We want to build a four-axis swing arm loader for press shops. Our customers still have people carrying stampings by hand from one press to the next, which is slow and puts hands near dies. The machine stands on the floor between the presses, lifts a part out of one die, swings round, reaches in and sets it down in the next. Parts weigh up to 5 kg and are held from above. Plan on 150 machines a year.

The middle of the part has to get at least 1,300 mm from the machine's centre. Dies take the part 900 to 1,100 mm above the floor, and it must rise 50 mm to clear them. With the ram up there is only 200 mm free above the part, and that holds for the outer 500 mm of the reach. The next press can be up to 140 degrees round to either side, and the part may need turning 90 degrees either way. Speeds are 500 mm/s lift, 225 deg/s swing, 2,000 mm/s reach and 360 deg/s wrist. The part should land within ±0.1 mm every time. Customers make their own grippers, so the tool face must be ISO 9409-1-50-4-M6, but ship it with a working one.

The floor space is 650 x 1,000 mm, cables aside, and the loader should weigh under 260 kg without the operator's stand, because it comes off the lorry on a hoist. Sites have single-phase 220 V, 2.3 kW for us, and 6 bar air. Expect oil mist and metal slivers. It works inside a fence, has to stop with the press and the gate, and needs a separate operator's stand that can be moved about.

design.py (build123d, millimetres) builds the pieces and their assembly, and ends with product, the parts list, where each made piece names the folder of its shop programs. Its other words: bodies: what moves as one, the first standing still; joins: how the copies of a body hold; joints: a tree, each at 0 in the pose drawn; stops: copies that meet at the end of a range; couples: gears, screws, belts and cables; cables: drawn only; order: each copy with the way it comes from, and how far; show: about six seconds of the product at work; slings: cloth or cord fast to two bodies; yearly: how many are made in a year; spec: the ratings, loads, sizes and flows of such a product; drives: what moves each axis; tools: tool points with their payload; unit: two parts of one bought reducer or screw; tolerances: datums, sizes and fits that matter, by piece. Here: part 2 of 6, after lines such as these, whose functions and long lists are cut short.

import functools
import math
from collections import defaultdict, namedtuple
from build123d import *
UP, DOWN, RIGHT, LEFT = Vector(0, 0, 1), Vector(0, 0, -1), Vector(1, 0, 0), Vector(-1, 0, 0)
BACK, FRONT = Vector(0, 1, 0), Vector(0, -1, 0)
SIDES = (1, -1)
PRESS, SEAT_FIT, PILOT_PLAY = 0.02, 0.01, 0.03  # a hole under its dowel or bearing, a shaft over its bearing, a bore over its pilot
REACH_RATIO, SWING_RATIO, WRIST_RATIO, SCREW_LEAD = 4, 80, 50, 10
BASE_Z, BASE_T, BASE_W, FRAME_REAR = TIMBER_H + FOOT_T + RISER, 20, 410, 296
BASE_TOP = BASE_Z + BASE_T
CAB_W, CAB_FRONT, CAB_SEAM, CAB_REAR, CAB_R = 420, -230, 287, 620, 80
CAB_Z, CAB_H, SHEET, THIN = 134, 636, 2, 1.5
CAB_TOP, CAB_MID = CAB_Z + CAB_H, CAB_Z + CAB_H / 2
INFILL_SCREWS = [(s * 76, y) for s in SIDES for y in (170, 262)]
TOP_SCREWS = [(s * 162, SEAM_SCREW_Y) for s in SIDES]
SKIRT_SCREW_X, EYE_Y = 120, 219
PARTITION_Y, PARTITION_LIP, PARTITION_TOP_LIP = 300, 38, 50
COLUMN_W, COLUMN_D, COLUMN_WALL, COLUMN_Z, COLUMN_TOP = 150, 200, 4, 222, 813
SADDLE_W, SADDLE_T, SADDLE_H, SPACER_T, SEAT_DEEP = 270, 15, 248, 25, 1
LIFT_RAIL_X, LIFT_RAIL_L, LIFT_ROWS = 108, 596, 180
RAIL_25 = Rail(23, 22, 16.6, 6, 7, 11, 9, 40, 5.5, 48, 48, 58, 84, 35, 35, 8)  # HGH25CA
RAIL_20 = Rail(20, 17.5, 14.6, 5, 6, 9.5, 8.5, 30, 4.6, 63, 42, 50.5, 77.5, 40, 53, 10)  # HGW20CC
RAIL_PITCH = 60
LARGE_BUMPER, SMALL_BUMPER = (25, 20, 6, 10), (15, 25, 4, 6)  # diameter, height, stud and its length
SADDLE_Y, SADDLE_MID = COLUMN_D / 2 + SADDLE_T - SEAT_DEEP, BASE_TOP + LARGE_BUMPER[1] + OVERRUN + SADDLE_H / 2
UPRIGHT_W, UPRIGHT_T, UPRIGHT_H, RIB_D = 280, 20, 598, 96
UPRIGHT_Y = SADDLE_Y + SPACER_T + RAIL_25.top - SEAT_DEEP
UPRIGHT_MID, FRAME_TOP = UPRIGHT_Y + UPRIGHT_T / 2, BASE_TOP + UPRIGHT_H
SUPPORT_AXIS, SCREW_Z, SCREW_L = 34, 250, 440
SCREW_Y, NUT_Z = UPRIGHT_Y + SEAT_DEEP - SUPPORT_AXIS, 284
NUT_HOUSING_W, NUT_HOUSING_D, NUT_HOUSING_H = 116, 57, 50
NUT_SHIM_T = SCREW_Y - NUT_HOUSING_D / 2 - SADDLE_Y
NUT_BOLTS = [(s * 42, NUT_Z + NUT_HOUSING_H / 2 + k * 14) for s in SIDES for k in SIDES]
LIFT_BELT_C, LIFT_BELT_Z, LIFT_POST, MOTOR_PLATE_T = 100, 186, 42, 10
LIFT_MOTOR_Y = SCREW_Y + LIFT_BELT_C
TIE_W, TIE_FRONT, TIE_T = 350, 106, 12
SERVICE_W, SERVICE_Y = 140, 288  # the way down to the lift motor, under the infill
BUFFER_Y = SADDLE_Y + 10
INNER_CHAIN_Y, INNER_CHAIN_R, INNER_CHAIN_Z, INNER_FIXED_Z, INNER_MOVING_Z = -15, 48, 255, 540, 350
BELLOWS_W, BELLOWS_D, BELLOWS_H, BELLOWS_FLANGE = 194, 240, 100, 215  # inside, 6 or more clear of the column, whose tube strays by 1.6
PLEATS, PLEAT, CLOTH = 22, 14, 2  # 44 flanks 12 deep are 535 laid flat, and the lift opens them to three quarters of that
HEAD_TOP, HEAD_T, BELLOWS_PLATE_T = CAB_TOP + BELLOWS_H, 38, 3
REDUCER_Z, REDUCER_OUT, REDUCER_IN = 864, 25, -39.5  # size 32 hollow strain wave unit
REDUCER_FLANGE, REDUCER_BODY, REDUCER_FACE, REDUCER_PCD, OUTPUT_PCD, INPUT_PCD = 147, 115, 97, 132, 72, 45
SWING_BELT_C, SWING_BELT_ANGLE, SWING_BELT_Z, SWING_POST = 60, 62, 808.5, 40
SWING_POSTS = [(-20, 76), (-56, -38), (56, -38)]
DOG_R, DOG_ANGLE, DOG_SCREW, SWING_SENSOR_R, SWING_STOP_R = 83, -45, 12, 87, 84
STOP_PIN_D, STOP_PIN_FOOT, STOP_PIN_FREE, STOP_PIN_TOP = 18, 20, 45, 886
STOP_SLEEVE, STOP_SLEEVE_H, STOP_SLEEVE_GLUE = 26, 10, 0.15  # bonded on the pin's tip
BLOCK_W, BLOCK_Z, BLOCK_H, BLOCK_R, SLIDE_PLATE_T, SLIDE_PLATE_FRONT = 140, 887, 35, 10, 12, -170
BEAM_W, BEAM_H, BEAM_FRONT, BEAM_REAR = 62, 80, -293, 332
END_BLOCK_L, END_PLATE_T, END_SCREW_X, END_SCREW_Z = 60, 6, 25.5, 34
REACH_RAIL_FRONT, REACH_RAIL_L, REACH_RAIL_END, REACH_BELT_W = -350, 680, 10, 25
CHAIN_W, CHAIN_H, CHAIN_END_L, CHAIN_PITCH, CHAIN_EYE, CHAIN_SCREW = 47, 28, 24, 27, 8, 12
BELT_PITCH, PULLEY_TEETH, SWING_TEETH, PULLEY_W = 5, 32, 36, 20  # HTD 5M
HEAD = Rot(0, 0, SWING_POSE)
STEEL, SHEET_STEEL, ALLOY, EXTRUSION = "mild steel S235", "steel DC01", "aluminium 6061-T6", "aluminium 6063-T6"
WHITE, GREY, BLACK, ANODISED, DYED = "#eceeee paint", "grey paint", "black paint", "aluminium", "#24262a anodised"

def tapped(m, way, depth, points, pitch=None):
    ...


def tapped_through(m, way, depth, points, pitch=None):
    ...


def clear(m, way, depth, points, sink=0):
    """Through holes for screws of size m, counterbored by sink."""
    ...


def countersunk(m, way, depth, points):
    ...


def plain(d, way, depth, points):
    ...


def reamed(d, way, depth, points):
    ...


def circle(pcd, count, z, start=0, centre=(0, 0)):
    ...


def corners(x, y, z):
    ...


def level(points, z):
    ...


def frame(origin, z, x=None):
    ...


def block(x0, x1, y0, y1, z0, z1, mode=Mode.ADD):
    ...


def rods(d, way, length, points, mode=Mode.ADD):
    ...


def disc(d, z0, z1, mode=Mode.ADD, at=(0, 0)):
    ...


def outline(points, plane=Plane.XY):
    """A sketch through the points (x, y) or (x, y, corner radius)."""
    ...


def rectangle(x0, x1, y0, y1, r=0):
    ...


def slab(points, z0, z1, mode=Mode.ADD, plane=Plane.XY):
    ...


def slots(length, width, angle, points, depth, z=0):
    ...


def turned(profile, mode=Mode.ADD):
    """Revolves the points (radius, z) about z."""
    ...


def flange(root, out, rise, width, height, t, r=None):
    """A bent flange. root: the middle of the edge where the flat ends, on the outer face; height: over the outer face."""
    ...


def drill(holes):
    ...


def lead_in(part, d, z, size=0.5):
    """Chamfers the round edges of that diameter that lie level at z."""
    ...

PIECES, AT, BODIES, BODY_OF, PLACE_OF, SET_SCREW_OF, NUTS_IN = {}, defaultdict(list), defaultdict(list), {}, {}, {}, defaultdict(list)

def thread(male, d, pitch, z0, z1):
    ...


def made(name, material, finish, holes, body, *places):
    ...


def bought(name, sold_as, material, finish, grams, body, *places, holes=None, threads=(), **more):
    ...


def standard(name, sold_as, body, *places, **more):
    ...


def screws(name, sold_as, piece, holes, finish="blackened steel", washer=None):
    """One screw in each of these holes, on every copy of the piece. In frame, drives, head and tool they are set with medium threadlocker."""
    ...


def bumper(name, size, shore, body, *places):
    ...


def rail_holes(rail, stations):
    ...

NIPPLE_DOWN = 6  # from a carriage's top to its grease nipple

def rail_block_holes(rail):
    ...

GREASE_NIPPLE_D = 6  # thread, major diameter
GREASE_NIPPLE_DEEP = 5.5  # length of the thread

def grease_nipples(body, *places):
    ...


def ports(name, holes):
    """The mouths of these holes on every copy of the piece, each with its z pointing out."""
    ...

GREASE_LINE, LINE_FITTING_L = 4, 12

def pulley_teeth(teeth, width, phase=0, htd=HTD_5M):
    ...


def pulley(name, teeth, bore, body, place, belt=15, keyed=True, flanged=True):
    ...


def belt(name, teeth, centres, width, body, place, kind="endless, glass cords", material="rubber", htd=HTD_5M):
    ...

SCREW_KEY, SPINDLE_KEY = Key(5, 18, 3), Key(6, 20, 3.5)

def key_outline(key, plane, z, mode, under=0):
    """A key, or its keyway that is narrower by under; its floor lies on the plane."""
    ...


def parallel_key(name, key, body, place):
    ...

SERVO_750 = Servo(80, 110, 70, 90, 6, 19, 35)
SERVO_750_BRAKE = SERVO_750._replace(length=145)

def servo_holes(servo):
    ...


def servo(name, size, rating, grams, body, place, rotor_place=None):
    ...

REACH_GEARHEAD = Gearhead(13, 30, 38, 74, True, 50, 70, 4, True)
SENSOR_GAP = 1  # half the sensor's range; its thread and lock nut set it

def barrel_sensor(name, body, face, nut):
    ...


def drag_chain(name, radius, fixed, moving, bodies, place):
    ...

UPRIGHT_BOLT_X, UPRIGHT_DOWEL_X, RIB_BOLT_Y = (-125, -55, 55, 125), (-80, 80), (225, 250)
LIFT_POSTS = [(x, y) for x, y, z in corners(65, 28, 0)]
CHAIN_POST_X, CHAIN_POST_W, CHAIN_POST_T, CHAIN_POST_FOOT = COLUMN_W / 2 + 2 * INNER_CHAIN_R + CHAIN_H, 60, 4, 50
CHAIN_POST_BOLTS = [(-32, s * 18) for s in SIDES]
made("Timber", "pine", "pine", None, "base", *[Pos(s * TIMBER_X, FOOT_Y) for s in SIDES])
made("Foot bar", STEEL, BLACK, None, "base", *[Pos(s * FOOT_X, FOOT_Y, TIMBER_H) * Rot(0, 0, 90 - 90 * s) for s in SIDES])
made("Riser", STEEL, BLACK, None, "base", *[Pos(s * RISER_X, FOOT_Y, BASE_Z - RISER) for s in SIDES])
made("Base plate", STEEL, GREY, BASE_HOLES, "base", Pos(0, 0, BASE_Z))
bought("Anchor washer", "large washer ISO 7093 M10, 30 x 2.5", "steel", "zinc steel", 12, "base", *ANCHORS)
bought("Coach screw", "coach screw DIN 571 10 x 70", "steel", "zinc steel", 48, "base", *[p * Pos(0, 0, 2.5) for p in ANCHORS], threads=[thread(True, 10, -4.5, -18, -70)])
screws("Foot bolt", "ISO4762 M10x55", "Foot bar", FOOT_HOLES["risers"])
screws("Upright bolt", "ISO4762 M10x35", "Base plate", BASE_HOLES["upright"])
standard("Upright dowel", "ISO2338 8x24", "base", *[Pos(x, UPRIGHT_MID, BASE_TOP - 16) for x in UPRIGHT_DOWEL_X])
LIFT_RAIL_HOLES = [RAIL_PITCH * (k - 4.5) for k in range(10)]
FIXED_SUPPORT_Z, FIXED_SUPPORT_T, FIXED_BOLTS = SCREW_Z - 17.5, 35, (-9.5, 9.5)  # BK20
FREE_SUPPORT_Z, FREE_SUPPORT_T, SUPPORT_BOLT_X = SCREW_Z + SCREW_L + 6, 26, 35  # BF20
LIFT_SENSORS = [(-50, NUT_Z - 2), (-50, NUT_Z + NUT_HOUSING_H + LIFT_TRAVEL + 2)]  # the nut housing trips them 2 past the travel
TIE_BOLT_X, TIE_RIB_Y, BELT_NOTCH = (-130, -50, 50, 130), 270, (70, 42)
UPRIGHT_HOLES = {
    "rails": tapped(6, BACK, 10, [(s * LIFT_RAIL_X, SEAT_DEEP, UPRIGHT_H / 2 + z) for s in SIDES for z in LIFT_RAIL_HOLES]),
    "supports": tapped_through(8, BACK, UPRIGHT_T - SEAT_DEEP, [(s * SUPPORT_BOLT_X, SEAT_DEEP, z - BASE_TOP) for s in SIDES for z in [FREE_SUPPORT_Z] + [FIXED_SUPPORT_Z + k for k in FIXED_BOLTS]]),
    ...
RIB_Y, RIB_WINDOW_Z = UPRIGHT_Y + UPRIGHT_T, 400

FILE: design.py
HORN_L, HORN_PLAY = 28, 1  # a horn on each rib stands up through the tie plate; a DIN 580 M12 eye has 18.5 of thread in it
RIB_HOLES = {
    "base": tapped(10, UP, 19, [(0, y - RIB_Y, 0) for y in RIB_BOLT_Y]),
    "lifting eye": tapped(12, DOWN, 22, [(0, EYE_Y - RIB_Y, UPRIGHT_H + TIE_T)]),
    "tie": tapped(6, DOWN, 12, [(0, TIE_RIB_Y - RIB_Y, UPRIGHT_H)])}


def make_rib():
    with BuildPart() as rib:
        block(-UPRIGHT_T / 2, UPRIGHT_T / 2, 0, RIB_D, 0, UPRIGHT_H)
        block(-UPRIGHT_T / 2, UPRIGHT_T / 2, EYE_Y - RIB_Y - HORN_L / 2, EYE_Y - RIB_Y + HORN_L / 2, UPRIGHT_H, UPRIGHT_H + TIE_T)
        rods(48, RIGHT, UPRIGHT_T, [(-UPRIGHT_T / 2, RIB_D / 2, RIB_WINDOW_Z - BASE_TOP)], Mode.SUBTRACT)  # cable way
        drill(RIB_HOLES)
    return rib.part


TIE_REBATE_Y = PARTITION_Y - PARTITION_TOP_LIP - 2
TIE_HOLES = {
    "frame": countersunk(6, DOWN, TIE_T, [(x, UPRIGHT_MID, TIE_T) for x in TIE_BOLT_X]),
    "ribs": countersunk(6, DOWN, TIE_T - SHEET, [(s * LIFT_RAIL_X, TIE_RIB_Y, TIE_T - SHEET) for s in SIDES]),
    "covers": tapped_through(4, DOWN, TIE_T, level(INFILL_SCREWS + TOP_SCREWS, TIE_T)),
    "buffers": tapped_through(6, DOWN, TIE_T, [(s * LIFT_RAIL_X, BUFFER_Y, TIE_T) for s in SIDES])}


def make_tie_plate():
    x, y = UPRIGHT_T / 2 + HORN_PLAY, HORN_L / 2 + HORN_PLAY
    with BuildPart() as plate:
        slab(rectangle(-TIE_W / 2, TIE_W / 2, TIE_FRONT, FRAME_REAR, 6), 0, TIE_T)
        slab(rectangle(-SERVICE_W / 2, SERVICE_W / 2, RIB_Y + 2, CAB_REAR, 5), 0, TIE_T, Mode.SUBTRACT)
        for s in SIDES:  # windows for the ribs' horns
            slab(rectangle(s * LIFT_RAIL_X - x, s * LIFT_RAIL_X + x, EYE_Y - y, EYE_Y + y, 1.5), 0, TIE_T, Mode.SUBTRACT)
        block(-TIE_W, TIE_W, TIE_REBATE_Y, FRAME_REAR, TIE_T - SHEET, TIE_T, Mode.SUBTRACT)  # takes the partition's lip
        drill(TIE_HOLES)
    return plate.part


made("Upright", STEEL, GREY, UPRIGHT_HOLES, "base", Pos(0, UPRIGHT_Y, BASE_TOP))
made("Rib", STEEL, GREY, RIB_HOLES, "base", *[Pos(s * LIFT_RAIL_X, RIB_Y, BASE_TOP) for s in SIDES])
made("Tie plate", STEEL, GREY, TIE_HOLES, "base", Pos(0, 0, FRAME_TOP))
screws("Tie screw", "ISO10642 M6x20", "Tie plate", TIE_HOLES["frame"])
screws("Tie screw", "ISO10642 M6x20", "Tie plate", TIE_HOLES["ribs"])
bumper("Lift buffer", LARGE_BUMPER, 80, "base", *[frame((s * LIFT_RAIL_X, BUFFER_Y, z), way) for z, way in ((BASE_TOP, UP), (FRAME_TOP, DOWN)) for s in SIDES])
for x, z in LIFT_SENSORS:
    barrel_sensor("Lift sensor", "base", frame((x, SCREW_Y + NUT_HOUSING_D / 2 + SENSOR_GAP, z), FRONT), frame((x, RIB_Y, z), BACK))

# ======================================================================== Lift drive

LIFT_GUIDE = f"profile rail 25 with two standard carriages, {LIFT_RAIL_L} long, 26.5 kN"
bought("Lift rail", LIFT_GUIDE, "bearing steel", "ground steel", 1910, "base",
       *[frame((s * LIFT_RAIL_X, UPRIGHT_Y + SEAT_DEEP, BASE_TOP + UPRIGHT_H / 2), FRONT, UP) for s in SIDES])
bought("Lift block", LIFT_GUIDE, "bearing steel", "ground steel", 510, "column", holes=rail_block_holes(RAIL_25),
       *[frame((x, UPRIGHT_Y + SEAT_DEEP, SADDLE_MID + z), FRONT, DOWN * z) for x, z, _ in corners(LIFT_RAIL_X, LIFT_ROWS / 2, 0)])
screws("Lift rail screw", "ISO4762 M6x20", "Lift rail", rail_holes(RAIL_25, LIFT_RAIL_HOLES))

NUT_SCREWS = [circle(51, 1, 0, a)[0] for a in (0, 45, 135, 180, 225, 315)]  # DIN 69051 flange, size 25
DRIVE_END, FIXED_COLLAR = 17, 5
NUT_PORT = Vector(circle(62, 1, 0, 22.5)[0])  # in the flange's rim, between two screws
BALL_NUT_HOLES = {"flange": clear(6, UP, 12, level(NUT_SCREWS, -12)), "grease": tapped(6, -NUT_PORT.normalized(), 7.5, [NUT_PORT + DOWN * 6])}


def make_ball_screw():
    """25 x 10; the shoulder that stands on the fixed bearings lies on z = 0."""
    with BuildPart() as screw:
        disc(25, 0, SCREW_L)
        disc(20, -53, SCREW_L + 12)
        turned([(0, SCREW_L + 12), (9.5, SCREW_L + 12), (9.5, SCREW_L + 13.3), (10, SCREW_L + 13.3), (10, SCREW_L + 16), (0, SCREW_L + 16)])  # circlip groove
        disc(DRIVE_END, -75, -53)  # the belt passes under its end
        key_outline(SCREW_KEY, Plane.YZ.offset(DRIVE_END / 2 - SCREW_KEY.deep), LIFT_BELT_Z - SCREW_Z, Mode.SUBTRACT, PRESS)
        lead_in(screw, 20, SCREW_L + 16)
    return screw.part


def make_circlip():
    with BuildPart() as clip:
        disc(23.2, 0, 1.2, at=(0, 0.5))
        slab(rectangle(-5.8, 5.8, -13, -6, 1), 0, 1.2)
        disc(19, 0, 1.2, Mode.SUBTRACT)
        block(-1.8, 1.8, -14, 0, 0, 1.2, Mode.SUBTRACT)
        rods(2, UP, 1.2, [(s * 3.8, -10.8, 0) for s in SIDES], Mode.SUBTRACT)
    return clip.part


def make_ball_nut():
    with BuildPart() as nut:
        disc(62, -12, 0)
        block(-31, 31, -24, 24, -12, 0, Mode.INTERSECT)
        disc(40, 0, 73)
        lead_in(nut, 40, 73, 0.8)
        disc(25.4, -12, 73, Mode.SUBTRACT)
        drill(BALL_NUT_HOLES)
    return nut.part


def support_holes(rows):
    return {"bolts": clear(8, BACK, 50, [(s * SUPPORT_BOLT_X, SUPPORT_AXIS - 50, z) for s in SIDES for z in rows], sink=8.5)}


def make_screw_support(thick, rows, bearing):
    """A BK20 or BF20 housing with the outer rings of its bearings, which are that wide in all."""
    with BuildPart() as housing:
        block(-44, 44, SUPPORT_AXIS - 50, SUPPORT_AXIS, -thick / 2, thick / 2)
        block(-26, 26, SUPPORT_AXIS - 60, 0, -thick / 2, thick / 2)
        disc(33.2, -thick, thick, Mode.SUBTRACT)
        disc(37.2, -bearing / 2 - 0.1, bearing / 2 + 0.1, Mode.SUBTRACT)
        drill(support_holes(rows))
    return housing.part


def make_support_rings(width, bearing, collar=0):
    """The inner rings and balls of a support unit, with their collars."""
    with BuildPart() as rings:
        disc(28, -width / 2 - collar, width / 2)
        disc(37, -bearing / 2, bearing / 2)
        disc(20, -width, width, Mode.SUBTRACT)
    return rings.part


def make_lock_nut():
    with BuildPart() as nut:
        slab(rectangle(-15, 15, -15, 15, 4), -11, 0)
        disc(20, -11, 0, Mode.SUBTRACT)
    return nut.part


BALL_SCREW = f"ball screw and nut 25 x {SCREW_LEAD}, thread {SCREW_L} long, 29 kN"
FIXED_UNIT, FREE_UNIT = "fixed support unit BK20, paired angular contact bearings 7004", "floating support unit BF20, ball bearing 6004"
LIFT_BELT = frame((0, SCREW_Y, LIFT_BELT_Z), UP, BACK)
bought("Ball screw", BALL_SCREW, "bearing steel", "bright steel", 1780, "lift screw", frame((0, SCREW_Y, SCREW_Z), UP, BACK), threads=[thread(True, 20, 1, -53, -38)])
bought("Ball nut", BALL_SCREW, "bearing steel", "grey steel", 570, "column", Pos(0, SCREW_Y, NUT_Z), holes=BALL_NUT_HOLES)
bought("Fixed support", FIXED_UNIT, "steel", "blackened steel", 1100, "base", Pos(0, SCREW_Y, FIXED_SUPPORT_Z))
bought("Fixed bearing rings", FIXED_UNIT, "bearing steel", "ground steel", 90, "lift screw", Pos(0, SCREW_Y, FIXED_SUPPORT_Z))
bought("Screw lock nut", "self-locking bearing nut RN20, M20 x 1", "steel", "blackened steel", 45, "lift screw", Pos(0, SCREW_Y, SCREW_Z - FIXED_SUPPORT_T - FIXED_COLLAR), threads=[thread(False, 20, 1, 0, -11)])
bought("Floating support", FREE_UNIT, "steel", "blackened steel", 760, "base", Pos(0, SCREW_Y, FREE_SUPPORT_Z))
bought("Floating bearing ring", FREE_UNIT, "bearing steel", "ground steel", 35, "lift screw", Pos(0, SCREW_Y, FREE_SUPPORT_Z))
bought("Circlip", "shaft circlip DIN 471 20 x 1.2, groove 19 x 1.3", "spring steel", "blackened steel", 1.3, "lift screw", Pos(0, SCREW_Y, SCREW_Z + SCREW_L + 12))
screws("Support bolt", "ISO4762 M8x55", "Fixed support", support_holes(FIXED_BOLTS)["bolts"])
screws("Support bolt", "ISO4762 M8x55", "Floating support", support_holes([0])["bolts"])
screws("Ball nut screw", "ISO4762 M6x25", "Ball nut", BALL_NUT_HOLES["flange"])

MOTOR_BORE = SERVO_750.pilot + PILOT_PLAY
LIFT_PLATE_HOLES = {"motor": tapped_through(6, DOWN, MOTOR_PLATE_T, circle(SERVO_750.pcd, 4, MOTOR_PLATE_T, 45))}


def make_lift_motor_plate():
    with BuildPart() as plate:
        slab(rectangle(-80, 80, -44, 44, 6), 0, MOTOR_PLATE_T)
        disc(MOTOR_BORE, 0, MOTOR_PLATE_T, Mode.SUBTRACT)
        lead_in(plate, MOTOR_BORE, MOTOR_PLATE_T)
        slots(14, 9, 90, LIFT_POSTS, MOTOR_PLATE_T)  # belt tension
        drill(LIFT_PLATE_HOLES)
    return plate.part


LIFT_FLANGE = (0, LIFT_MOTOR_Y, BASE_TOP + LIFT_POST + MOTOR_PLATE_T)
made("Lift motor plate", STEEL, "zinc steel", LIFT_PLATE_HOLES, "base", Pos(0, LIFT_MOTOR_Y, BASE_TOP + LIFT_POST))
bought("Lift motor post", f"steel spacer sleeve 8.4 x 16 x {LIFT_POST}", "steel", "zinc steel", 48, "base", *[Pos(x, LIFT_MOTOR_Y + y, BASE_TOP) for x, y in LIFT_POSTS])
screws("Lift post screw", "ISO4762 M8x65", "Lift motor plate", clear(8, DOWN, MOTOR_PLATE_T, level(LIFT_POSTS, MOTOR_PLATE_T)), washer="Lift post washer")
servo("Lift", SERVO_750_BRAKE, "750 W, 2.39 N m, with spring-applied brake 24 V 3.2 N m", 3100, "base", frame(LIFT_FLANGE, DOWN, RIGHT), frame(LIFT_FLANGE, DOWN, BACK))
screws("Lift motor screw", "ISO4762 M6x16", "Lift motor", servo_holes(SERVO_750)["flange"])
parallel_key("Parallel key", SCREW_KEY, "lift screw", LIFT_BELT * Pos(DRIVE_END / 2 - SCREW_KEY.deep, 0) * Rot(0, 0, 90))
pulley("Screw pulley", PULLEY_TEETH, DRIVE_END, "lift screw", LIFT_BELT)
pulley("Lift motor pulley", PULLEY_TEETH, SERVO_750.shaft, "lift rotor", LIFT_BELT * Pos(LIFT_BELT_C, 0), flanged=False)  # it is lowered into the belt, which the screw's pulley guides
belt("Lift belt", PULLEY_TEETH, LIFT_BELT_C, 15, "base", LIFT_BELT)

# ======================================================================== Column

COLUMN_L = COLUMN_TOP - COLUMN_Z
WAY_HOLE, COLUMN_WAY_Z = 50, 425
WINDOW_W, WINDOW_H, WINDOW_Z = 110, 190, COLUMN_L - 135  # with the column up and the bellows let down, the swing motor comes out here
COLUMN_WINDOW = rectangle(-WINDOW_W / 2, WINDOW_W / 2, WINDOW_Z - WINDOW_H / 2, WINDOW_Z + WINDOW_H / 2, 12)
COVER_W, COVER_H, REBATE_DEEP, COVER_SCREWS = WINDOW_W + 10, WINDOW_H + 30, 2, corners(35, WINDOW_H / 2 + 8, 0)
COLUMN_REBATE = rectangle(-COVER_W / 2 - 0.5, COVER_W / 2 + 0.5, WINDOW_Z - COVER_H / 2 - 0.5, WINDOW_Z + COVER_H / 2 + 0.5, 6)
TOOLING = [(s * 55, z) for s in SIDES for z in (20, COLUMN_L - 270, COLUMN_L - 15)]  # screws through these hold the column on the mill
COLUMN_HOLES = {
    "tooling front": clear(6, BACK, COLUMN_WALL, [(x, -COLUMN_D / 2, z) for x, z in TOOLING]),
    "tooling rear": clear(6, FRONT, COLUMN_WALL, [(x, COLUMN_D / 2, z) for x, z in TOOLING]),
    "cover": tapped_through(3, BACK, COLUMN_WALL - REBATE_DEEP, [(x, REBATE_DEEP - COLUMN_D / 2, WINDOW_Z + z) for x, z, _ in COVER_SCREWS]),
    "key way front": plain(16, BACK, COLUMN_WALL, [(x, -COLUMN_D / 2, z - COLUMN_Z) for x, z in NUT_BOLTS]),
    "key way rear": plain(16, FRONT, COLUMN_WALL, [(x, COLUMN_D / 2, z - COLUMN_Z) for x, z in NUT_BOLTS]),
    "cable way": plain(WAY_HOLE, LEFT, COLUMN_WALL, [(COLUMN_W / 2, INNER_CHAIN_Y, COLUMN_WAY_Z - COLUMN_Z)]),
    "chain": tapped_through(4, LEFT, COLUMN_WALL, [(COLUMN_W / 2, INNER_CHAIN_Y + s * CHAIN_SCREW, INNER_MOVING_Z + CHAIN_END_L / 2 - COLUMN_Z) for s in SIDES])}


def make_column():
    x, y, t = COLUMN_W / 2, COLUMN_D / 2, COLUMN_WALL
    with BuildPart() as column:
        slab(rectangle(-x, x, -y, y, 2 * t), 0, COLUMN_L)
        slab(rectangle(t - x, x - t, t - y, y - t, t), 0, COLUMN_L, Mode.SUBTRACT)
        slab(COLUMN_WINDOW, y - t, y, Mode.SUBTRACT, Plane.XZ)
        slab(COLUMN_REBATE, y - REBATE_DEEP, y, Mode.SUBTRACT, Plane.XZ)
        drill(COLUMN_HOLES)
    return column.part


HEAD_RIM = rectangle(-COLUMN_W / 2 - 5, COLUMN_W / 2 + 5, -COLUMN_D / 2, COLUMN_D / 2, 10)
COLUMN_FLANGE_T, HEAD_BOLTS, HEAD_DOWELS = HEAD_TOP - HEAD_T - COLUMN_TOP, corners(65, 88, 0), [(s * 45, -86) for s in SIDES]
COLUMN_MOUTH = [(-70, -70, 6), (70, -70, 6), (70, 80, 4), (52, 80, 4), (48, 87, 4), (-32, 87, 6), (-32, 53, 10), (-70, 15, 10)]  # the swing drive goes down through this
STOP_PIN_AT = circle(2 * SWING_STOP_R, 1, 0, DOG_ANGLE + 180)[0][:2]
COLUMN_FLANGE_HOLES = {
    "head": tapped_through(8, DOWN, COLUMN_FLANGE_T, level(HEAD_BOLTS, COLUMN_FLANGE_T)),
    "dowels": reamed(8 - PRESS, DOWN, COLUMN_FLANGE_T, level(HEAD_DOWELS, COLUMN_FLANGE_T)),
    "tooling": clear(6, DOWN, COLUMN_FLANGE_T, [(-44, 88, COLUMN_FLANGE_T)]),  # a screw through this holds it on the mill
    "stop": reamed(STOP_PIN_FOOT - PRESS, DOWN, COLUMN_FLANGE_T, level([STOP_PIN_AT], COLUMN_FLANGE_T))}


def make_column_flange():
    """Welded on the tube's end, then drilled, and milled square to the saddle's seats: the head is located by no face of the raw tube."""
    with BuildPart() as plate:
        slab(HEAD_RIM, 0, COLUMN_FLANGE_T)
        slab(COLUMN_MOUTH, 0, COLUMN_FLANGE_T, Mode.SUBTRACT)
        drill(COLUMN_FLANGE_HOLES)
    return plate.part


COVER_HOLES = {"screws": clear(3, DOWN, THIN, level(COVER_SCREWS, THIN)), "hook": plain(6, DOWN, THIN, [(0, WINDOW_H / 2 - 20, THIN)])}


def make_column_cover():
    """Stands in a rebate outside the wall, clear of the bellows; it is larger than the window, can't fall in, and is drawn off by a hook."""
    with BuildPart() as cover:
        slab(rectangle(-COVER_W / 2, COVER_W / 2, -COVER_H / 2, COVER_H / 2, 6), 0, THIN)
        drill(COVER_HOLES)
    return cover.part


BLOCK_SCREWS = [(x, row + z) for row in (-LIFT_ROWS / 2, LIFT_ROWS / 2) for x, z, _ in corners(RAIL_25.across / 2, RAIL_25.along / 2, 0)]
SADDLE_SEAT_X, NUT_SEAT_W = LIFT_RAIL_X - 26, NUT_HOUSING_W + 4
SADDLE_HOLES = {
    "blocks": clear(6, BACK, SADDLE_T - SEAT_DEEP, [(s * LIFT_RAIL_X + x, 0, z) for s in SIDES for x, z in BLOCK_SCREWS]),
    "nut": clear(8, BACK, SADDLE_T - SEAT_DEEP, [(x, 0, z - SADDLE_MID) for x, z in NUT_BOLTS])}


def make_saddle():
    with BuildPart() as saddle:
        slab(rectangle(-SADDLE_W / 2, SADDLE_W / 2, -SADDLE_H / 2, SADDLE_H / 2, 5), -SADDLE_T, 0, plane=Plane.XZ)
        for s in SIDES:  # seats for the carriages
            block(s * SADDLE_SEAT_X, s * SADDLE_W, SADDLE_T - SEAT_DEEP, SADDLE_T, -SADDLE_H, SADDLE_H, Mode.SUBTRACT)
        block(-NUT_SEAT_W / 2, NUT_SEAT_W / 2, SADDLE_T - SEAT_DEEP, SADDLE_T, -SADDLE_H, SADDLE_H, Mode.SUBTRACT)  # seat for the nut's housing
        drill(SADDLE_HOLES)
    return saddle.part


SPACER_W, DISTRIBUTOR_SCREWS = 50, [(SPACER_T / 2, s * 15) for s in SIDES]
SPACER_HOLES = {
    "blocks": clear(6, BACK, SPACER_T, [(x, 0, z) for x, z in BLOCK_SCREWS]),
    "distributor": tapped(5, LEFT, 12, [(SPACER_W / 2, y, z) for y, z in DISTRIBUTOR_SCREWS])}


def make_block_spacer():
    with BuildPart() as spacer:
        block(-SPACER_W / 2, SPACER_W / 2, 0, SPACER_T, -SADDLE_H / 2, SADDLE_H / 2)
        drill(SPACER_HOLES)
    return spacer.part


DISTRIBUTOR_T, DISTRIBUTOR_W, DISTRIBUTOR_H, OUTLET_PITCH, INLET_DOWN = 20, 41, 80, 10, 32
OUTLETS = [Vector(0, SPACER_T + NIPPLE_DOWN, OUTLET_PITCH * (k - 2)) for k in range(5)]
DISTRIBUTOR_HOLES = {
    "screws": clear(5, LEFT, DISTRIBUTOR_T, [(DISTRIBUTOR_T, y, z) for y, z in DISTRIBUTOR_SCREWS], sink=5.5),
    "inlet": tapped(6, LEFT, 7.5, [(DISTRIBUTOR_T, SPACER_T / 2, -INLET_DOWN)])}


def make_grease_distributor():
    """Its pistons share each stroke of the gun among the four carriages and the ball nut. It rides on the right spacer."""
    with BuildPart() as distributor:
        block(0, DISTRIBUTOR_T, 1, 1 + DISTRIBUTOR_W, -DISTRIBUTOR_H / 2, DISTRIBUTOR_H / 2)
        with BuildSketch(Plane.YZ) as unions:
            with Locations(*[(p.Y, p.Z) for p in OUTLETS]):
                RegularPolygon(4, 6, major_radius=False)
        extrude(unions.sketch, amount=-LINE_FITTING_L)
        rods(2.5, LEFT, LINE_FITTING_L, OUTLETS, Mode.SUBTRACT)
        drill(DISTRIBUTOR_HOLES)
    return distributor.part


NUT_BORE = 40.05
NUT_HOUSING_HOLES = {
    "nut": tapped(6, UP, 15, NUT_SCREWS),
    "saddle": tapped(8, BACK, 18, [(x, -NUT_HOUSING_D / 2, z - NUT_Z) for x, z in NUT_BOLTS])}


def make_nut_housing():
    with BuildPart() as housing:
        block(-NUT_HOUSING_W / 2, NUT_HOUSING_W / 2, -NUT_HOUSING_D / 2, NUT_HOUSING_D / 2, 0, NUT_HOUSING_H)
        disc(NUT_BORE, 0, NUT_HOUSING_H, Mode.SUBTRACT)
        lead_in(housing, NUT_BORE, 0)
        drill(NUT_HOUSING_HOLES)
    return housing.part


NUT_SHIM_HOLES = {"bolts": clear(8, UP, NUT_SHIM_T, [(x, z - NUT_Z - NUT_HOUSING_H / 2, 0) for x, z in NUT_BOLTS])}


def make_nut_shim():
    """Ground at assembly to the gap between saddle and housing, so that the nut runs within 0.02 of the screw's axis."""
    with BuildPart() as shim:
        slab(rectangle(-NUT_HOUSING_W / 2, NUT_HOUSING_W / 2, -NUT_HOUSING_H / 2, NUT_HOUSING_H / 2, 2), 0, NUT_SHIM_T)
        drill(NUT_SHIM_HOLES)
    return shim.part


CHAIN_POST_H = INNER_FIXED_Z + CHAIN_END_L - BASE_TOP
CHAIN_POST_HOLES = {
    "foot": clear(6, DOWN, CHAIN_POST_T, level(CHAIN_POST_BOLTS, CHAIN_POST_T)),
    "chain": tapped_through(4, RIGHT, CHAIN_POST_T, [(0, s * CHAIN_SCREW, CHAIN_POST_H - CHAIN_END_L / 2) for s in SIDES])}


def make_chain_post():
    t, r = CHAIN_POST_T, 5
    with BuildPart() as post:
        block(-CHAIN_POST_FOOT, -r, -CHAIN_POST_W / 2, CHAIN_POST_W / 2, 0, t)
        flange((-r, 0, 0), RIGHT, UP, CHAIN_POST_W, CHAIN_POST_H, t, r)
        drill(CHAIN_POST_HOLES)
    return post.part


made("Column", STEEL, GREY, COLUMN_HOLES, "column", Pos(0, 0, COLUMN_Z))
made("Column flange", STEEL, GREY, COLUMN_FLANGE_HOLES, "column", Pos(0, 0, COLUMN_TOP))
made("Column cover", "galvanised steel DX51D", "zinc steel", None, "column", frame((0, REBATE_DEEP - COLUMN_D / 2, COLUMN_Z + WINDOW_Z), FRONT, RIGHT))
made("Saddle", STEEL, GREY, None, "column", Pos(0, COLUMN_D / 2, SADDLE_MID))
made("Block spacer", ALLOY, ANODISED, SPACER_HOLES, "column", *[Pos(s * LIFT_RAIL_X, SADDLE_Y, SADDLE_MID) for s in SIDES])
made("Nut housing", STEEL, "blackened steel", NUT_HOUSING_HOLES, "column", Pos(0, SCREW_Y, NUT_Z))
made("Nut shim", STEEL, "ground steel", None, "column", frame((0, SADDLE_Y, NUT_Z + NUT_HOUSING_H / 2), BACK, LEFT))
made("Chain post", STEEL, GREY, CHAIN_POST_HOLES, "base", Pos(CHAIN_POST_X, INNER_CHAIN_Y, BASE_TOP))
bought("Column grommet", f"rubber grommet for a {WAY_HOLE} mm hole, {COLUMN_WALL} mm panel", "rubber", "black rubber", 7, "column", frame((COLUMN_W / 2, INNER_CHAIN_Y, COLUMN_WAY_Z), LEFT))
screws("Cover screw", "ISO7380 M3x6", "Column cover", COVER_HOLES["screws"], "zinc steel")
screws("Saddle screw", "ISO4762 M6x45", "Saddle", SADDLE_HOLES["blocks"])
screws("Nut housing bolt", "ISO4762 M8x30", "Saddle", SADDLE_HOLES["nut"])
standard("Head dowel", "ISO2338 8x24", "column", *[Pos(x, y, HEAD_TOP - HEAD_T - 16) for x, y in HEAD_DOWELS])
screws("Chain post screw", "ISO4762 M6x16", "Chain post", CHAIN_POST_HOLES["foot"])
DISTRIBUTOR = AT["Block spacer"][0] * Pos(SPACER_W / 2, 0)
bought("Grease distributor", f"progressive grease distributor, five outlets for {GREASE_LINE} mm tube, inlet M6", "aluminium", "aluminium", 170, "column", DISTRIBUTOR, holes=DISTRIBUTOR_HOLES)
bought("Grease fitting", f"straight compression fitting M6 for {GREASE_LINE} mm grease tube", "brass", "brass", 5, "column",
       *ports("Lift block", rail_block_holes(RAIL_25)["nipple"]), *ports("Ball nut", BALL_NUT_HOLES["grease"]), threads=[thread(True, GREASE_NIPPLE_D, 1, -GREASE_NIPPLE_DEEP, 0)])
grease_nipples("column", *ports("Grease distributor", DISTRIBUTOR_HOLES["inlet"]))
screws("Distributor screw", "ISO4762 M5x25", "Grease distributor", DISTRIBUTOR_HOLES["screws"])
INNER_CHAIN = frame((CHAIN_POST_X - CHAIN_H / 2 - INNER_CHAIN_R, INNER_CHAIN_Y, INNER_CHAIN_Z), FRONT, UP)
INNER_RUNS = (INNER_CHAIN_R, INNER_FIXED_Z - INNER_CHAIN_Z, INNER_MOVING_Z - INNER_CHAIN_Z)
drag_chain("Lift chain", *INNER_RUNS, ("base", "column"), INNER_CHAIN)

# ======================================================================== Swing

HEAD_SEAT, HEAD_BORE, HEAD_RECESS = HEAD_TOP - REDUCER_Z, REDUCER_BODY + PILOT_PLAY, REDUCER_FLANGE + 0.6
PLATE_SCREWS = corners(40, 92, 0)
DOG_AT, SWING_SENSOR_AT = [circle(2 * r, 1, 0, DOG_ANGLE)[0][:2] for r in (DOG_R, SWING_SENSOR_R)]  # the dog passes the sensor at 0, and meets the stop at 165 degrees either way
STOP_WAY_W, STOP_GIVE = STOP_PIN_FOOT + 1, 22  # room for the stop pin to bend 33 degrees either way
STOP_WAY = Plane.XY.rotated((0, 0, DOG_ANGLE + 180))
STOP_MOUTH_AT = circle(HEAD_RECESS, 1, 0, DOG_ANGLE + 180)[0][:2]  # here the pin's way opens into the reducer's recess, whose wall ends 3 thick
STOP_NOTCH = rectangle(SWING_STOP_R - 2 * STOP_WAY_W, SWING_STOP_R + STOP_WAY_W / 2, -STOP_GIVE - STOP_WAY_W / 2, STOP_GIVE + STOP_WAY_W / 2, 10)
COLUMN_HEAD_HOLES = {
    "reducer": tapped(5, DOWN, 11, circle(REDUCER_PCD, 12, -HEAD_SEAT, 15)),
    "plate": tapped(3, DOWN, 7, PLATE_SCREWS),
    "column": clear(8, DOWN, HEAD_T, HEAD_BOLTS, sink=9),
    "dowels": reamed(8.05, UP, 11, level(HEAD_DOWELS, -HEAD_T)),
    "sensor": tapped_through(8, DOWN, 16, [(*SWING_SENSOR_AT, 0)], pitch=1),
    "sensor relief": plain(12, UP, HEAD_T - 16, [(*SWING_SENSOR_AT, -HEAD_T)]),
    "posts": tapped(6, UP, 15, level(SWING_POSTS, -HEAD_T))}


def make_column_head():
    with BuildPart() as head:
        slab(HEAD_RIM, -HEAD_T, 0)
        disc(HEAD_RECESS, -HEAD_SEAT, 0, Mode.SUBTRACT)
        disc(HEAD_BORE, -HEAD_T, 0, Mode.SUBTRACT)
        lead_in(head, HEAD_BORE, -HEAD_SEAT)
        slots(2 * STOP_GIVE + STOP_WAY_W, STOP_WAY_W, DOG_ANGLE + 90, [STOP_PIN_AT], HEAD_T, -HEAD_T)
        slots(2 * STOP_GIVE, STOP_WAY_W, DOG_ANGLE + 90, [STOP_MOUTH_AT], HEAD_SEAT, -HEAD_SEAT)
        drill(COLUMN_HEAD_HOLES)
    return head.part


STOP_PIN_L, STOP_FOOT_R = STOP_PIN_TOP - COLUMN_TOP, (STOP_PIN_FOOT + SEAT_FIT) / 2
STOP_PIN_STEP = STOP_PIN_L - STOP_PIN_FREE
STOP_PIN_PROFILE = [(STOP_FOOT_R - 0.5, 0), (STOP_FOOT_R, 0.5), (STOP_FOOT_R, STOP_PIN_STEP - 3), (STOP_PIN_D / 2, STOP_PIN_STEP), (STOP_PIN_D / 2, STOP_PIN_L - 1), (STOP_PIN_D / 2 - 1, STOP_PIN_L)]


def make_swing_stop_pin():
    """Soft steel, pressed into the column's flange. It stands the drive's peak torque, and bends at 750 N m: 138 J, the rated load at full speed, bend it by 23 degrees.
    It is then driven out through the column's window, and replaced."""
    with BuildPart() as pin:
        turned([(0, 0), *STOP_PIN_PROFILE, (0, STOP_PIN_L)])
    return pin.part


REDUCER_HOLES = {"flange": clear(5, DOWN, 11, circle(REDUCER_PCD, 12, 11, 15))}
OUTPUT_HOLES = {"face": tapped_through(5, DOWN, 7.5, circle(OUTPUT_PCD, 12, REDUCER_OUT, 15))}
INPUT_HOLES = {"end": tapped_through(4, UP, 4.5, circle(INPUT_PCD, 6, REDUCER_IN))}

def make_reducer_housing():
    with BuildPart() as case:
        disc(REDUCER_BODY, -32.5, REDUCER_OUT - 5)
        chamfer(case.edges().filter_by(GeomType.CIRCLE), 0.8)
        disc(REDUCER_FLANGE, 0, 11)
        disc(REDUCER_FACE + 0.6, 2, REDUCER_OUT, Mode.SUBTRACT)  # the output turns in here, on its crossed rollers
        disc(44.6, -32.5, 2, Mode.SUBTRACT)
        drill(REDUCER_HOLES)
    return case.part


def make_reducer_output():
    with BuildPart() as output:
        disc(REDUCER_FACE, 2.2, REDUCER_OUT)
        chamfer(output.edges().filter_by(GeomType.CIRCLE), 0.5)
        disc(44.6, 0, REDUCER_OUT, Mode.SUBTRACT)
        drill(OUTPUT_HOLES)
    return output.part


def make_reducer_input():
    with BuildPart() as shaft:
        disc(44, REDUCER_IN, REDUCER_OUT - 0.5)
        disc(54, REDUCER_IN, -32.7)
        disc(36, REDUCER_IN, REDUCER_OUT, Mode.SUBTRACT)
        drill(INPUT_HOLES)
    return shaft.part


INPUT_FACE = REDUCER_Z + REDUCER_IN - SWING_BELT_Z
INPUT_PULLEY_HOLES = {"screws": clear(4, UP, INPUT_FACE + PULLEY_W / 2, circle(INPUT_PCD, 6, -PULLEY_W / 2))}


def make_input_pulley():
    with BuildPart() as pulley:
        pulley_teeth(SWING_TEETH, PULLEY_W + 3)
        block(-40, 40, -40, 40, -PULLEY_W, -PULLEY_W / 2, Mode.SUBTRACT)
        disc(62, PULLEY_W / 2 + 1.5, INPUT_FACE + 3.5)
        disc(54.03, INPUT_FACE, INPUT_FACE + 3.5, Mode.SUBTRACT)
        disc(37, -PULLEY_W, PULLEY_W, Mode.SUBTRACT)
        drill(INPUT_PULLEY_HOLES)
    return pulley.part


SWING_MOTOR_AT = circle(2 * SWING_BELT_C, 1, 0, SWING_BELT_ANGLE)[0][:2]
SWING_PLATE_HOLES = {"motor": tapped_through(6, UP, MOTOR_PLATE_T, circle(SERVO_750.pcd, 4, 0, 45, SWING_MOTOR_AT))}
SWING_PLATE_OUTLINE = [(-68, -51, 6), (69, -51, 6), (69, 94, 6), (-31, 94, 6), (-31, 60, 10), (-68, 23, 10)]
SWING_PLATE_ASIDE = 16  # how far forward the drive is held, until its plate is under the column's flange


def make_swing_motor_plate():
    with BuildPart() as plate:
        slab(SWING_PLATE_OUTLINE, 0, MOTOR_PLATE_T)
        disc(MOTOR_BORE, 0, MOTOR_PLATE_T, Mode.SUBTRACT, SWING_MOTOR_AT)
        lead_in(plate, MOTOR_BORE, 0)
        disc(30, 0, MOTOR_PLATE_T, Mode.SUBTRACT)  # cable way
        slots(10, 7, SWING_BELT_ANGLE, SWING_POSTS, MOTOR_PLATE_T)  # belt tension
        drill(SWING_PLATE_HOLES)
    return plate.part


REDUCER = f"strain wave reducer, hollow unit 32, {SWING_RATIO} to 1, 118 N m, bore 36, with crossed roller bearing and lip seals"
SWING_BELT = Pos(0, 0, SWING_BELT_Z) * Rot(0, 0, SWING_BELT_ANGLE)
SWING_PLATE_Z = HEAD_TOP - HEAD_T - SWING_POST - MOTOR_PLATE_T
SWING_FLANGE = Pos(*SWING_MOTOR_AT, SWING_PLATE_Z)
made("Column head", ALLOY, ANODISED, COLUMN_HEAD_HOLES, "column", Pos(0, 0, HEAD_TOP))
made("Swing motor plate", ALLOY, ANODISED, SWING_PLATE_HOLES, "column", Pos(0, 0, SWING_PLATE_Z))
bought("Reducer housing", REDUCER, "alloy steel", "bright steel", 3060, "column", Pos(0, 0, REDUCER_Z))
bought("Reducer output", REDUCER, "bearing steel", "bright steel", 900, "head", HEAD * Pos(0, 0, REDUCER_Z), holes=OUTPUT_HOLES)
bought("Reducer input", REDUCER, "alloy steel", "bright steel", 400, "swing input", Pos(0, 0, REDUCER_Z - SWING_BELT_Z) * SWING_BELT, holes=INPUT_HOLES)
bought("Input pulley", f"timing pulley HTD 5M, {SWING_TEETH} teeth, 15 mm belt, bore 37, six holes on {INPUT_PCD}", "aluminium 6061", "aluminium", 90, "swing input", SWING_BELT)
bought("Swing motor post", f"steel spacer sleeve 6.4 x 14 x {SWING_POST}", "steel", "zinc steel", 38, "column", *[Pos(x, y, SWING_PLATE_Z + MOTOR_PLATE_T) for x, y in SWING_POSTS])
servo("Swing", SERVO_750, "750 W, 2.39 N m", 2400, "column", SWING_FLANGE * Rot(0, 0, 180), SWING_FLANGE * Rot(0, 0, SWING_BELT_ANGLE))
pulley("Swing motor pulley", SWING_TEETH, SERVO_750.shaft, "swing rotor", SWING_BELT * Pos(SWING_BELT_C, 0))
belt("Swing belt", SWING_TEETH, SWING_BELT_C, 15, "column", SWING_BELT)
barrel_sensor("Swing sensor", "column", Pos(*SWING_SENSOR_AT, BLOCK_Z - DOG_SCREW - SENSOR_GAP), Pos(*SWING_SENSOR_AT, HEAD_TOP))
screws("Column head screw", "ISO4762 M8x45", "Column head", COLUMN_HEAD_HOLES["column"])
screws("Reducer screw", "ISO4762 M5x20", "Reducer housing", REDUCER_HOLES["flange"])
screws("Input pulley screw", "ISO4762 M4x30", "Input pulley", INPUT_PULLEY_HOLES["screws"])
screws("Swing motor screw", "ISO4762 M6x18", "Swing motor", servo_holes(SERVO_750)["flange"])
screws("Swing post screw", "ISO4762 M6x65", "Swing motor plate", clear(6, UP, MOTOR_PLATE_T, level(SWING_POSTS, 0)), washer="Swing post washer")

BELLOWS_SCREWS, COLLAR_SCREWS, COLLAR_T = corners(102, 85, 0), corners(BELLOWS_W / 2 - 7, BELLOWS_D / 2 - 7, 0), 6
BELLOWS_FLANGE_HOLES = {"screws": clear(4, DOWN, SHEET, level(BELLOWS_SCREWS, SHEET))}
COLLAR_HOLES = {"screws": tapped_through(3, DOWN, COLLAR_T, level(COLLAR_SCREWS, COLLAR_T))}


def make_bellows():
    height, count = BELLOWS_H - SHEET - COLLAR_T, 2 * PLEATS

    def folds(half, inset):
        side = [(half - inset - (PLEAT - CLOTH) * (1 - k % 2), height * k / count) for k in range(count + 1)]
        return side + [(-u, z) for u, z in side[::-1]]

    def room(inset):
        return extrude(outline(folds(BELLOWS_W / 2, inset), Plane.XZ), BELLOWS_D, both=True, mode=Mode.PRIVATE) & extrude(outline(folds(BELLOWS_D / 2, inset), Plane.YZ), BELLOWS_W, both=True, mode=Mode.PRIVATE)

    with BuildPart() as bellows:
        add(room(0))
        add(room(CLOTH), mode=Mode.SUBTRACT)
    return bellows.part


def make_bellows_frame(width, thick, holes):
    with BuildPart() as rim:
        block(-width / 2, width / 2, -BELLOWS_D / 2, BELLOWS_D / 2, 0, thick)
        block(PLEAT - BELLOWS_W / 2, BELLOWS_W / 2 - PLEAT, PLEAT - BELLOWS_D / 2, BELLOWS_D / 2 - PLEAT, 0, thick, Mode.SUBTRACT)
        drill(holes)
    return rim.part


BELLOWS_PLATE_HOLES = {
    "head": countersunk(3, DOWN, BELLOWS_PLATE_T, level(PLATE_SCREWS, BELLOWS_PLATE_T)),
    "collar": countersunk(3, DOWN, BELLOWS_PLATE_T, level(COLLAR_SCREWS, BELLOWS_PLATE_T)),
    "sensor": plain(17, UP, BELLOWS_PLATE_T, [(*SWING_SENSOR_AT, 0)])}


def make_bellows_plate():
    with BuildPart() as plate:
        slab(rectangle(-BELLOWS_W / 2, BELLOWS_W / 2, -BELLOWS_D / 2, BELLOWS_D / 2, 2), 0, BELLOWS_PLATE_T)
        disc(HEAD_RECESS, 0, BELLOWS_PLATE_T, Mode.SUBTRACT)
        slab(STOP_NOTCH, 0, BELLOWS_PLATE_T, Mode.SUBTRACT, STOP_WAY)
        drill(BELLOWS_PLATE_HOLES)
    return plate.part


BELLOWS = f"pleated way bellows {BELLOWS_W} x {BELLOWS_D}, 80 to 410 long, with end frames"
bought("Bellows", BELLOWS, "fabric", "black fabric", 380, "base", Pos(0, 0, CAB_TOP + SHEET), flexible=True)
bought("Bellows flange", BELLOWS, "steel", BLACK, 240, "base", Pos(0, 0, CAB_TOP))
bought("Bellows collar", BELLOWS, "aluminium", BLACK, 110, "column", Pos(0, 0, HEAD_TOP - COLLAR_T), holes=COLLAR_HOLES)
made("Bellows plate", ALLOY, ANODISED, None, "column", Pos(0, 0, HEAD_TOP))
made("Swing stop pin", "structural steel S355", "blackened steel", None, "column", Pos(*STOP_PIN_AT, COLUMN_TOP))
bought("Swing buffer", f"polyurethane buffer sleeve {STOP_PIN_D} x {STOP_SLEEVE} x {STOP_SLEEVE_H}", "polyurethane", "black rubber", 3, "column", Pos(*STOP_PIN_AT, STOP_PIN_TOP - STOP_SLEEVE_H))
screws("Bellows screw", "ISO7380 M4x8", "Bellows flange", BELLOWS_FLANGE_HOLES["screws"])
screws("Bellows plate screw", "ISO10642 M3x8", "Bellows plate", BELLOWS_PLATE_HOLES["head"], "zinc steel")
screws("Collar screw", "ISO10642 M3x8", "Bellows plate", BELLOWS_PLATE_HOLES["collar"], "zinc steel")

BLOCK_PILOT, LINER_FLANGE, LINER_T, LINER_BORE, LINER_D, LINER_L, CHANNEL_DEEP = REDUCER_Z + REDUCER_OUT - BLOCK_Z, 52, 2, 30, 34, 93, 21
BLOCK_BORE, LINER_SEAT = REDUCER_FACE + PILOT_PLAY, LINER_FLANGE + 0.2
SLIDE_BOLTS, SLIDE_DOWELS = [(s * 55, y) for s in SIDES for y in (-42, 0, 42)], [(s * 55, s * 21) for s in SIDES]
SWING_BLOCK_HOLES = {
    "reducer": clear(5, DOWN, BLOCK_H, circle(OUTPUT_PCD, 12, BLOCK_H, 15), sink=26),
    "slide": tapped(6, DOWN, 13, level(SLIDE_BOLTS, BLOCK_H)),
    "dowels": reamed(6 - PRESS, DOWN, 10, level(SLIDE_DOWELS, BLOCK_H)),
    "dog": tapped(DOG_SCREW, UP, 23, [(*DOG_AT, 0)]),
    "clip": tapped(5, FRONT, 8, [(35, BLOCK_W / 2, 6)])}  # a spare thread for a cable clip


def make_swing_block():
    a = BLOCK_W / 2
    with BuildPart() as swing:
        slab(rectangle(-a, a, -a, a, BLOCK_R), 0, BLOCK_H)
        disc(BLOCK_BORE, 0, BLOCK_PILOT, Mode.SUBTRACT)
        disc(LINER_SEAT, 0, BLOCK_PILOT + LINER_T, Mode.SUBTRACT)
        disc(LINER_BORE, 0, BLOCK_H, Mode.SUBTRACT)
        block(-LINER_BORE / 2, LINER_BORE / 2, 0, a, BLOCK_H - CHANNEL_DEEP, BLOCK_H, Mode.SUBTRACT)  # cable way to the rear
        lead_in(swing, BLOCK_BORE, 0, 0.4)
        drill(SWING_BLOCK_HOLES)
    return swing.part


LINER_PROFILE = [(LINER_D / 2 - 0.5, -LINER_L), (LINER_D / 2, 0.5 - LINER_L), (LINER_D / 2, 0), (LINER_FLANGE / 2, 0), (LINER_FLANGE / 2, LINER_T)]


def make_cable_liner():
    with BuildPart() as liner:
        turned([(LINER_BORE / 2, -LINER_L), *LINER_PROFILE, (LINER_BORE / 2, LINER_T)])
    return liner.part


def make_cable_grip():
    """Lies in the mouth of the cable way, and presses the cables against the slide plate."""
    with BuildPart() as grip:
        block(-LINER_BORE / 2, LINER_BORE / 2, -15, 0, -CHANNEL_DEEP, 0)
        slab(rectangle(-9.5, 9.5, -13.6, 10, 3), 0, 15, Mode.SUBTRACT, Plane.XZ)
    return grip.part


made("Swing block", ALLOY, ANODISED, SWING_BLOCK_HOLES, "head", HEAD * Pos(0, 0, BLOCK_Z))
made("Cable liner", "acetal (POM)", "white plastic", None, "head", HEAD * Pos(0, 0, BLOCK_Z + BLOCK_PILOT))
bought("Cable grip", f"self-adhesive cable grommet and strain relief {LINER_BORE} x {CHANNEL_DEEP}", "rubber EPDM", "black rubber", 6, "head", HEAD * Pos(0, BLOCK_W / 2, BLOCK_Z + BLOCK_H))
standard("Slide dowel", "ISO2338 6x16", "head", *[HEAD * Pos(x, y, BLOCK_Z + BLOCK_H - 9) for x, y in SLIDE_DOWELS])
screws("Output screw", "ISO4762 M5x14", "Swing block", SWING_BLOCK_HOLES["reducer"])
screws("Dog screw", f"ISO4762 M{DOG_SCREW}x20", "Swing block", SWING_BLOCK_HOLES["dog"])  # its head is the dog


# ======================================================================== Beam

BEAM_BOLTS, TRAY_SCREWS = [(s * 23.5, y) for s in SIDES for y in (-150, -100, -40, 45)], [(-56, y) for y in (-150, -90, 28)]
SLIDE_PLATE_HOLES = {
    "block": clear(6, DOWN, SLIDE_PLATE_T, level(SLIDE_BOLTS, SLIDE_PLATE_T), sink=6.5),
    "dowels": reamed(6.05, DOWN, SLIDE_PLATE_T, level(SLIDE_DOWELS, SLIDE_PLATE_T)),
    "beam": clear(6, UP, SLIDE_PLATE_T, level(BEAM_BOLTS, 0), sink=6.5),
    "tray": tapped_through(4, DOWN, SLIDE_PLATE_T, level(TRAY_SCREWS, SLIDE_PLATE_T))}
SLIDE_OUTLINE = rectangle(-BLOCK_W / 2, BLOCK_W / 2, SLIDE_PLATE_FRONT, BLOCK_W / 2, BLOCK_R)


def make_slide_plate():
    with BuildPart() as plate:
        slab(SLIDE_OUTLINE, 0, SLIDE_PLATE_T)
        drill(SLIDE_PLATE_HOLES)
    return plate.part


GROOVE_W, GROOVE_Z, HOLLOW_W, SHOULDER = 41, 10, 32, 1.5
BEAM_HOLLOW = rectangle(-HOLLOW_W / 2, HOLLOW_W / 2, 8 - BEAM_H / 2, GROOVE_Z - 6, 3)
REACH_RAIL_HOLES = [REACH_RAIL_FRONT + REACH_RAIL_END + RAIL_PITCH * k for k in range(12)]
REACH_RAIL_MID, BEAM_WALL = REACH_RAIL_FRONT + REACH_RAIL_L / 2, (BEAM_W - HOLLOW_W) / 2
REACH_SENSOR_Y, SENSOR_Z, SENSOR_SCREW = 264, -29.5, 9
BUFFER_PAIR, REACH_BUFFER_Z, REACH_CRUSH = 11, 35, 10  # two bumpers stand on each end block, over the belt; squeezed by 10 they take 37 J
END_SCREWS = [(x, z) for x, z, _ in corners(END_SCREW_X, END_SCREW_Z, 0)]
BEAM_HOLES = {
    "plate": tapped(6, UP, 12, level(BEAM_BOLTS, -BEAM_H / 2)),
    "right rail": tapped_through(5, LEFT, BEAM_WALL, [(BEAM_W / 2, y, 0) for y in REACH_RAIL_HOLES[1:]]),
    "left rail": tapped_through(5, RIGHT, BEAM_WALL, [(-BEAM_W / 2, y, 0) for y in REACH_RAIL_HOLES[1:]]),
    "sensors": tapped(3, RIGHT, 8, [(-BEAM_W / 2, REACH_SENSOR_Y + s * SENSOR_SCREW, SENSOR_Z) for s in SIDES]),
    "front": tapped(5, BACK, 14, [(x, BEAM_FRONT, z) for x, z in END_SCREWS]),
    "rear": tapped(5, FRONT, 14, [(x, BEAM_REAR, z) for x, z in END_SCREWS])}


def beam_section(allowance=0):
    """Each rail stands on a shoulder; the extrusion carries an allowance on the seat above it."""
    x, z, seat = BEAM_W / 2, BEAM_H / 2, RAIL_20.w / 2
    pad = [(x + allowance, allowance - seat), (x + allowance, seat), (x, seat)] if allowance else [(x, -seat)]
    half = [(x - 1, -z), (x, 1 - z), (x, -seat - 4), (x + SHOULDER, -seat - 4), (x + SHOULDER, allowance - seat), *pad,
            (x, z - 1), (x - 1, z), (GROOVE_W / 2, z), (GROOVE_W / 2, GROOVE_Z + 1), (GROOVE_W / 2 - 1, GROOVE_Z)]
    return half + [(-u, v) for u, v in half[::-1]]


def make_beam():
    with BuildPart() as beam:
        slab(beam_section(), -BEAM_REAR, -BEAM_FRONT, plane=Plane.XZ)
        slab(BEAM_HOLLOW, -BEAM_REAR, -BEAM_FRONT, Mode.SUBTRACT, Plane.XZ)
        drill(BEAM_HOLES)
    return beam.part


PULLEY_POCKET = rectangle(-HOLLOW_W / 2, HOLLOW_W / 2, -30.5, 30.5, 5)
IDLER_SEAT, IDLER_BEARING, IDLER_SHOULDER, IDLER_D, IDLER_JOURNAL = 18, 42, 38, 25, 20
SIDE_COVER_W, SIDE_COVER_H, SIDE_COVER_SCREWS = 58, 66, [(y, z) for y, z, _ in corners(12, 26, 0)]
DRIVE_BORE = REACH_GEARHEAD.pilot + PILOT_PLAY
END_BLOCK_HOLES = {"ties": clear(5, BACK, END_BLOCK_L, [(x, -END_BLOCK_L / 2, z) for x, z in END_SCREWS])}
IDLER_BLOCK_HOLES = {**END_BLOCK_HOLES, "buffers": tapped(4, FRONT, 10, [(s * BUFFER_PAIR, END_BLOCK_L / 2, REACH_BUFFER_Z) for s in SIDES])}
DRIVE_BLOCK_HOLES = {
    **END_BLOCK_HOLES,
    "gearhead": clear(4, LEFT, BEAM_W, [(BEAM_W / 2, y, z) for y, z, _ in circle(REACH_GEARHEAD.pcd, 4, 0, 45)], sink=BEAM_W - 8.5),
    "buffers": tapped(4, BACK, 10, [(s * BUFFER_PAIR, -END_BLOCK_L / 2, REACH_BUFFER_Z) for s in SIDES]),
    "cover": tapped(3, LEFT, 7, [(BEAM_W / 2, y, z) for y, z in SIDE_COVER_SCREWS])}


def end_block():
    block(-BEAM_W / 2, BEAM_W / 2, -END_BLOCK_L / 2, END_BLOCK_L / 2, -BEAM_H / 2, BEAM_H / 2)
    slab(PULLEY_POCKET, -END_BLOCK_L / 2, END_BLOCK_L / 2, Mode.SUBTRACT, Plane.XZ)
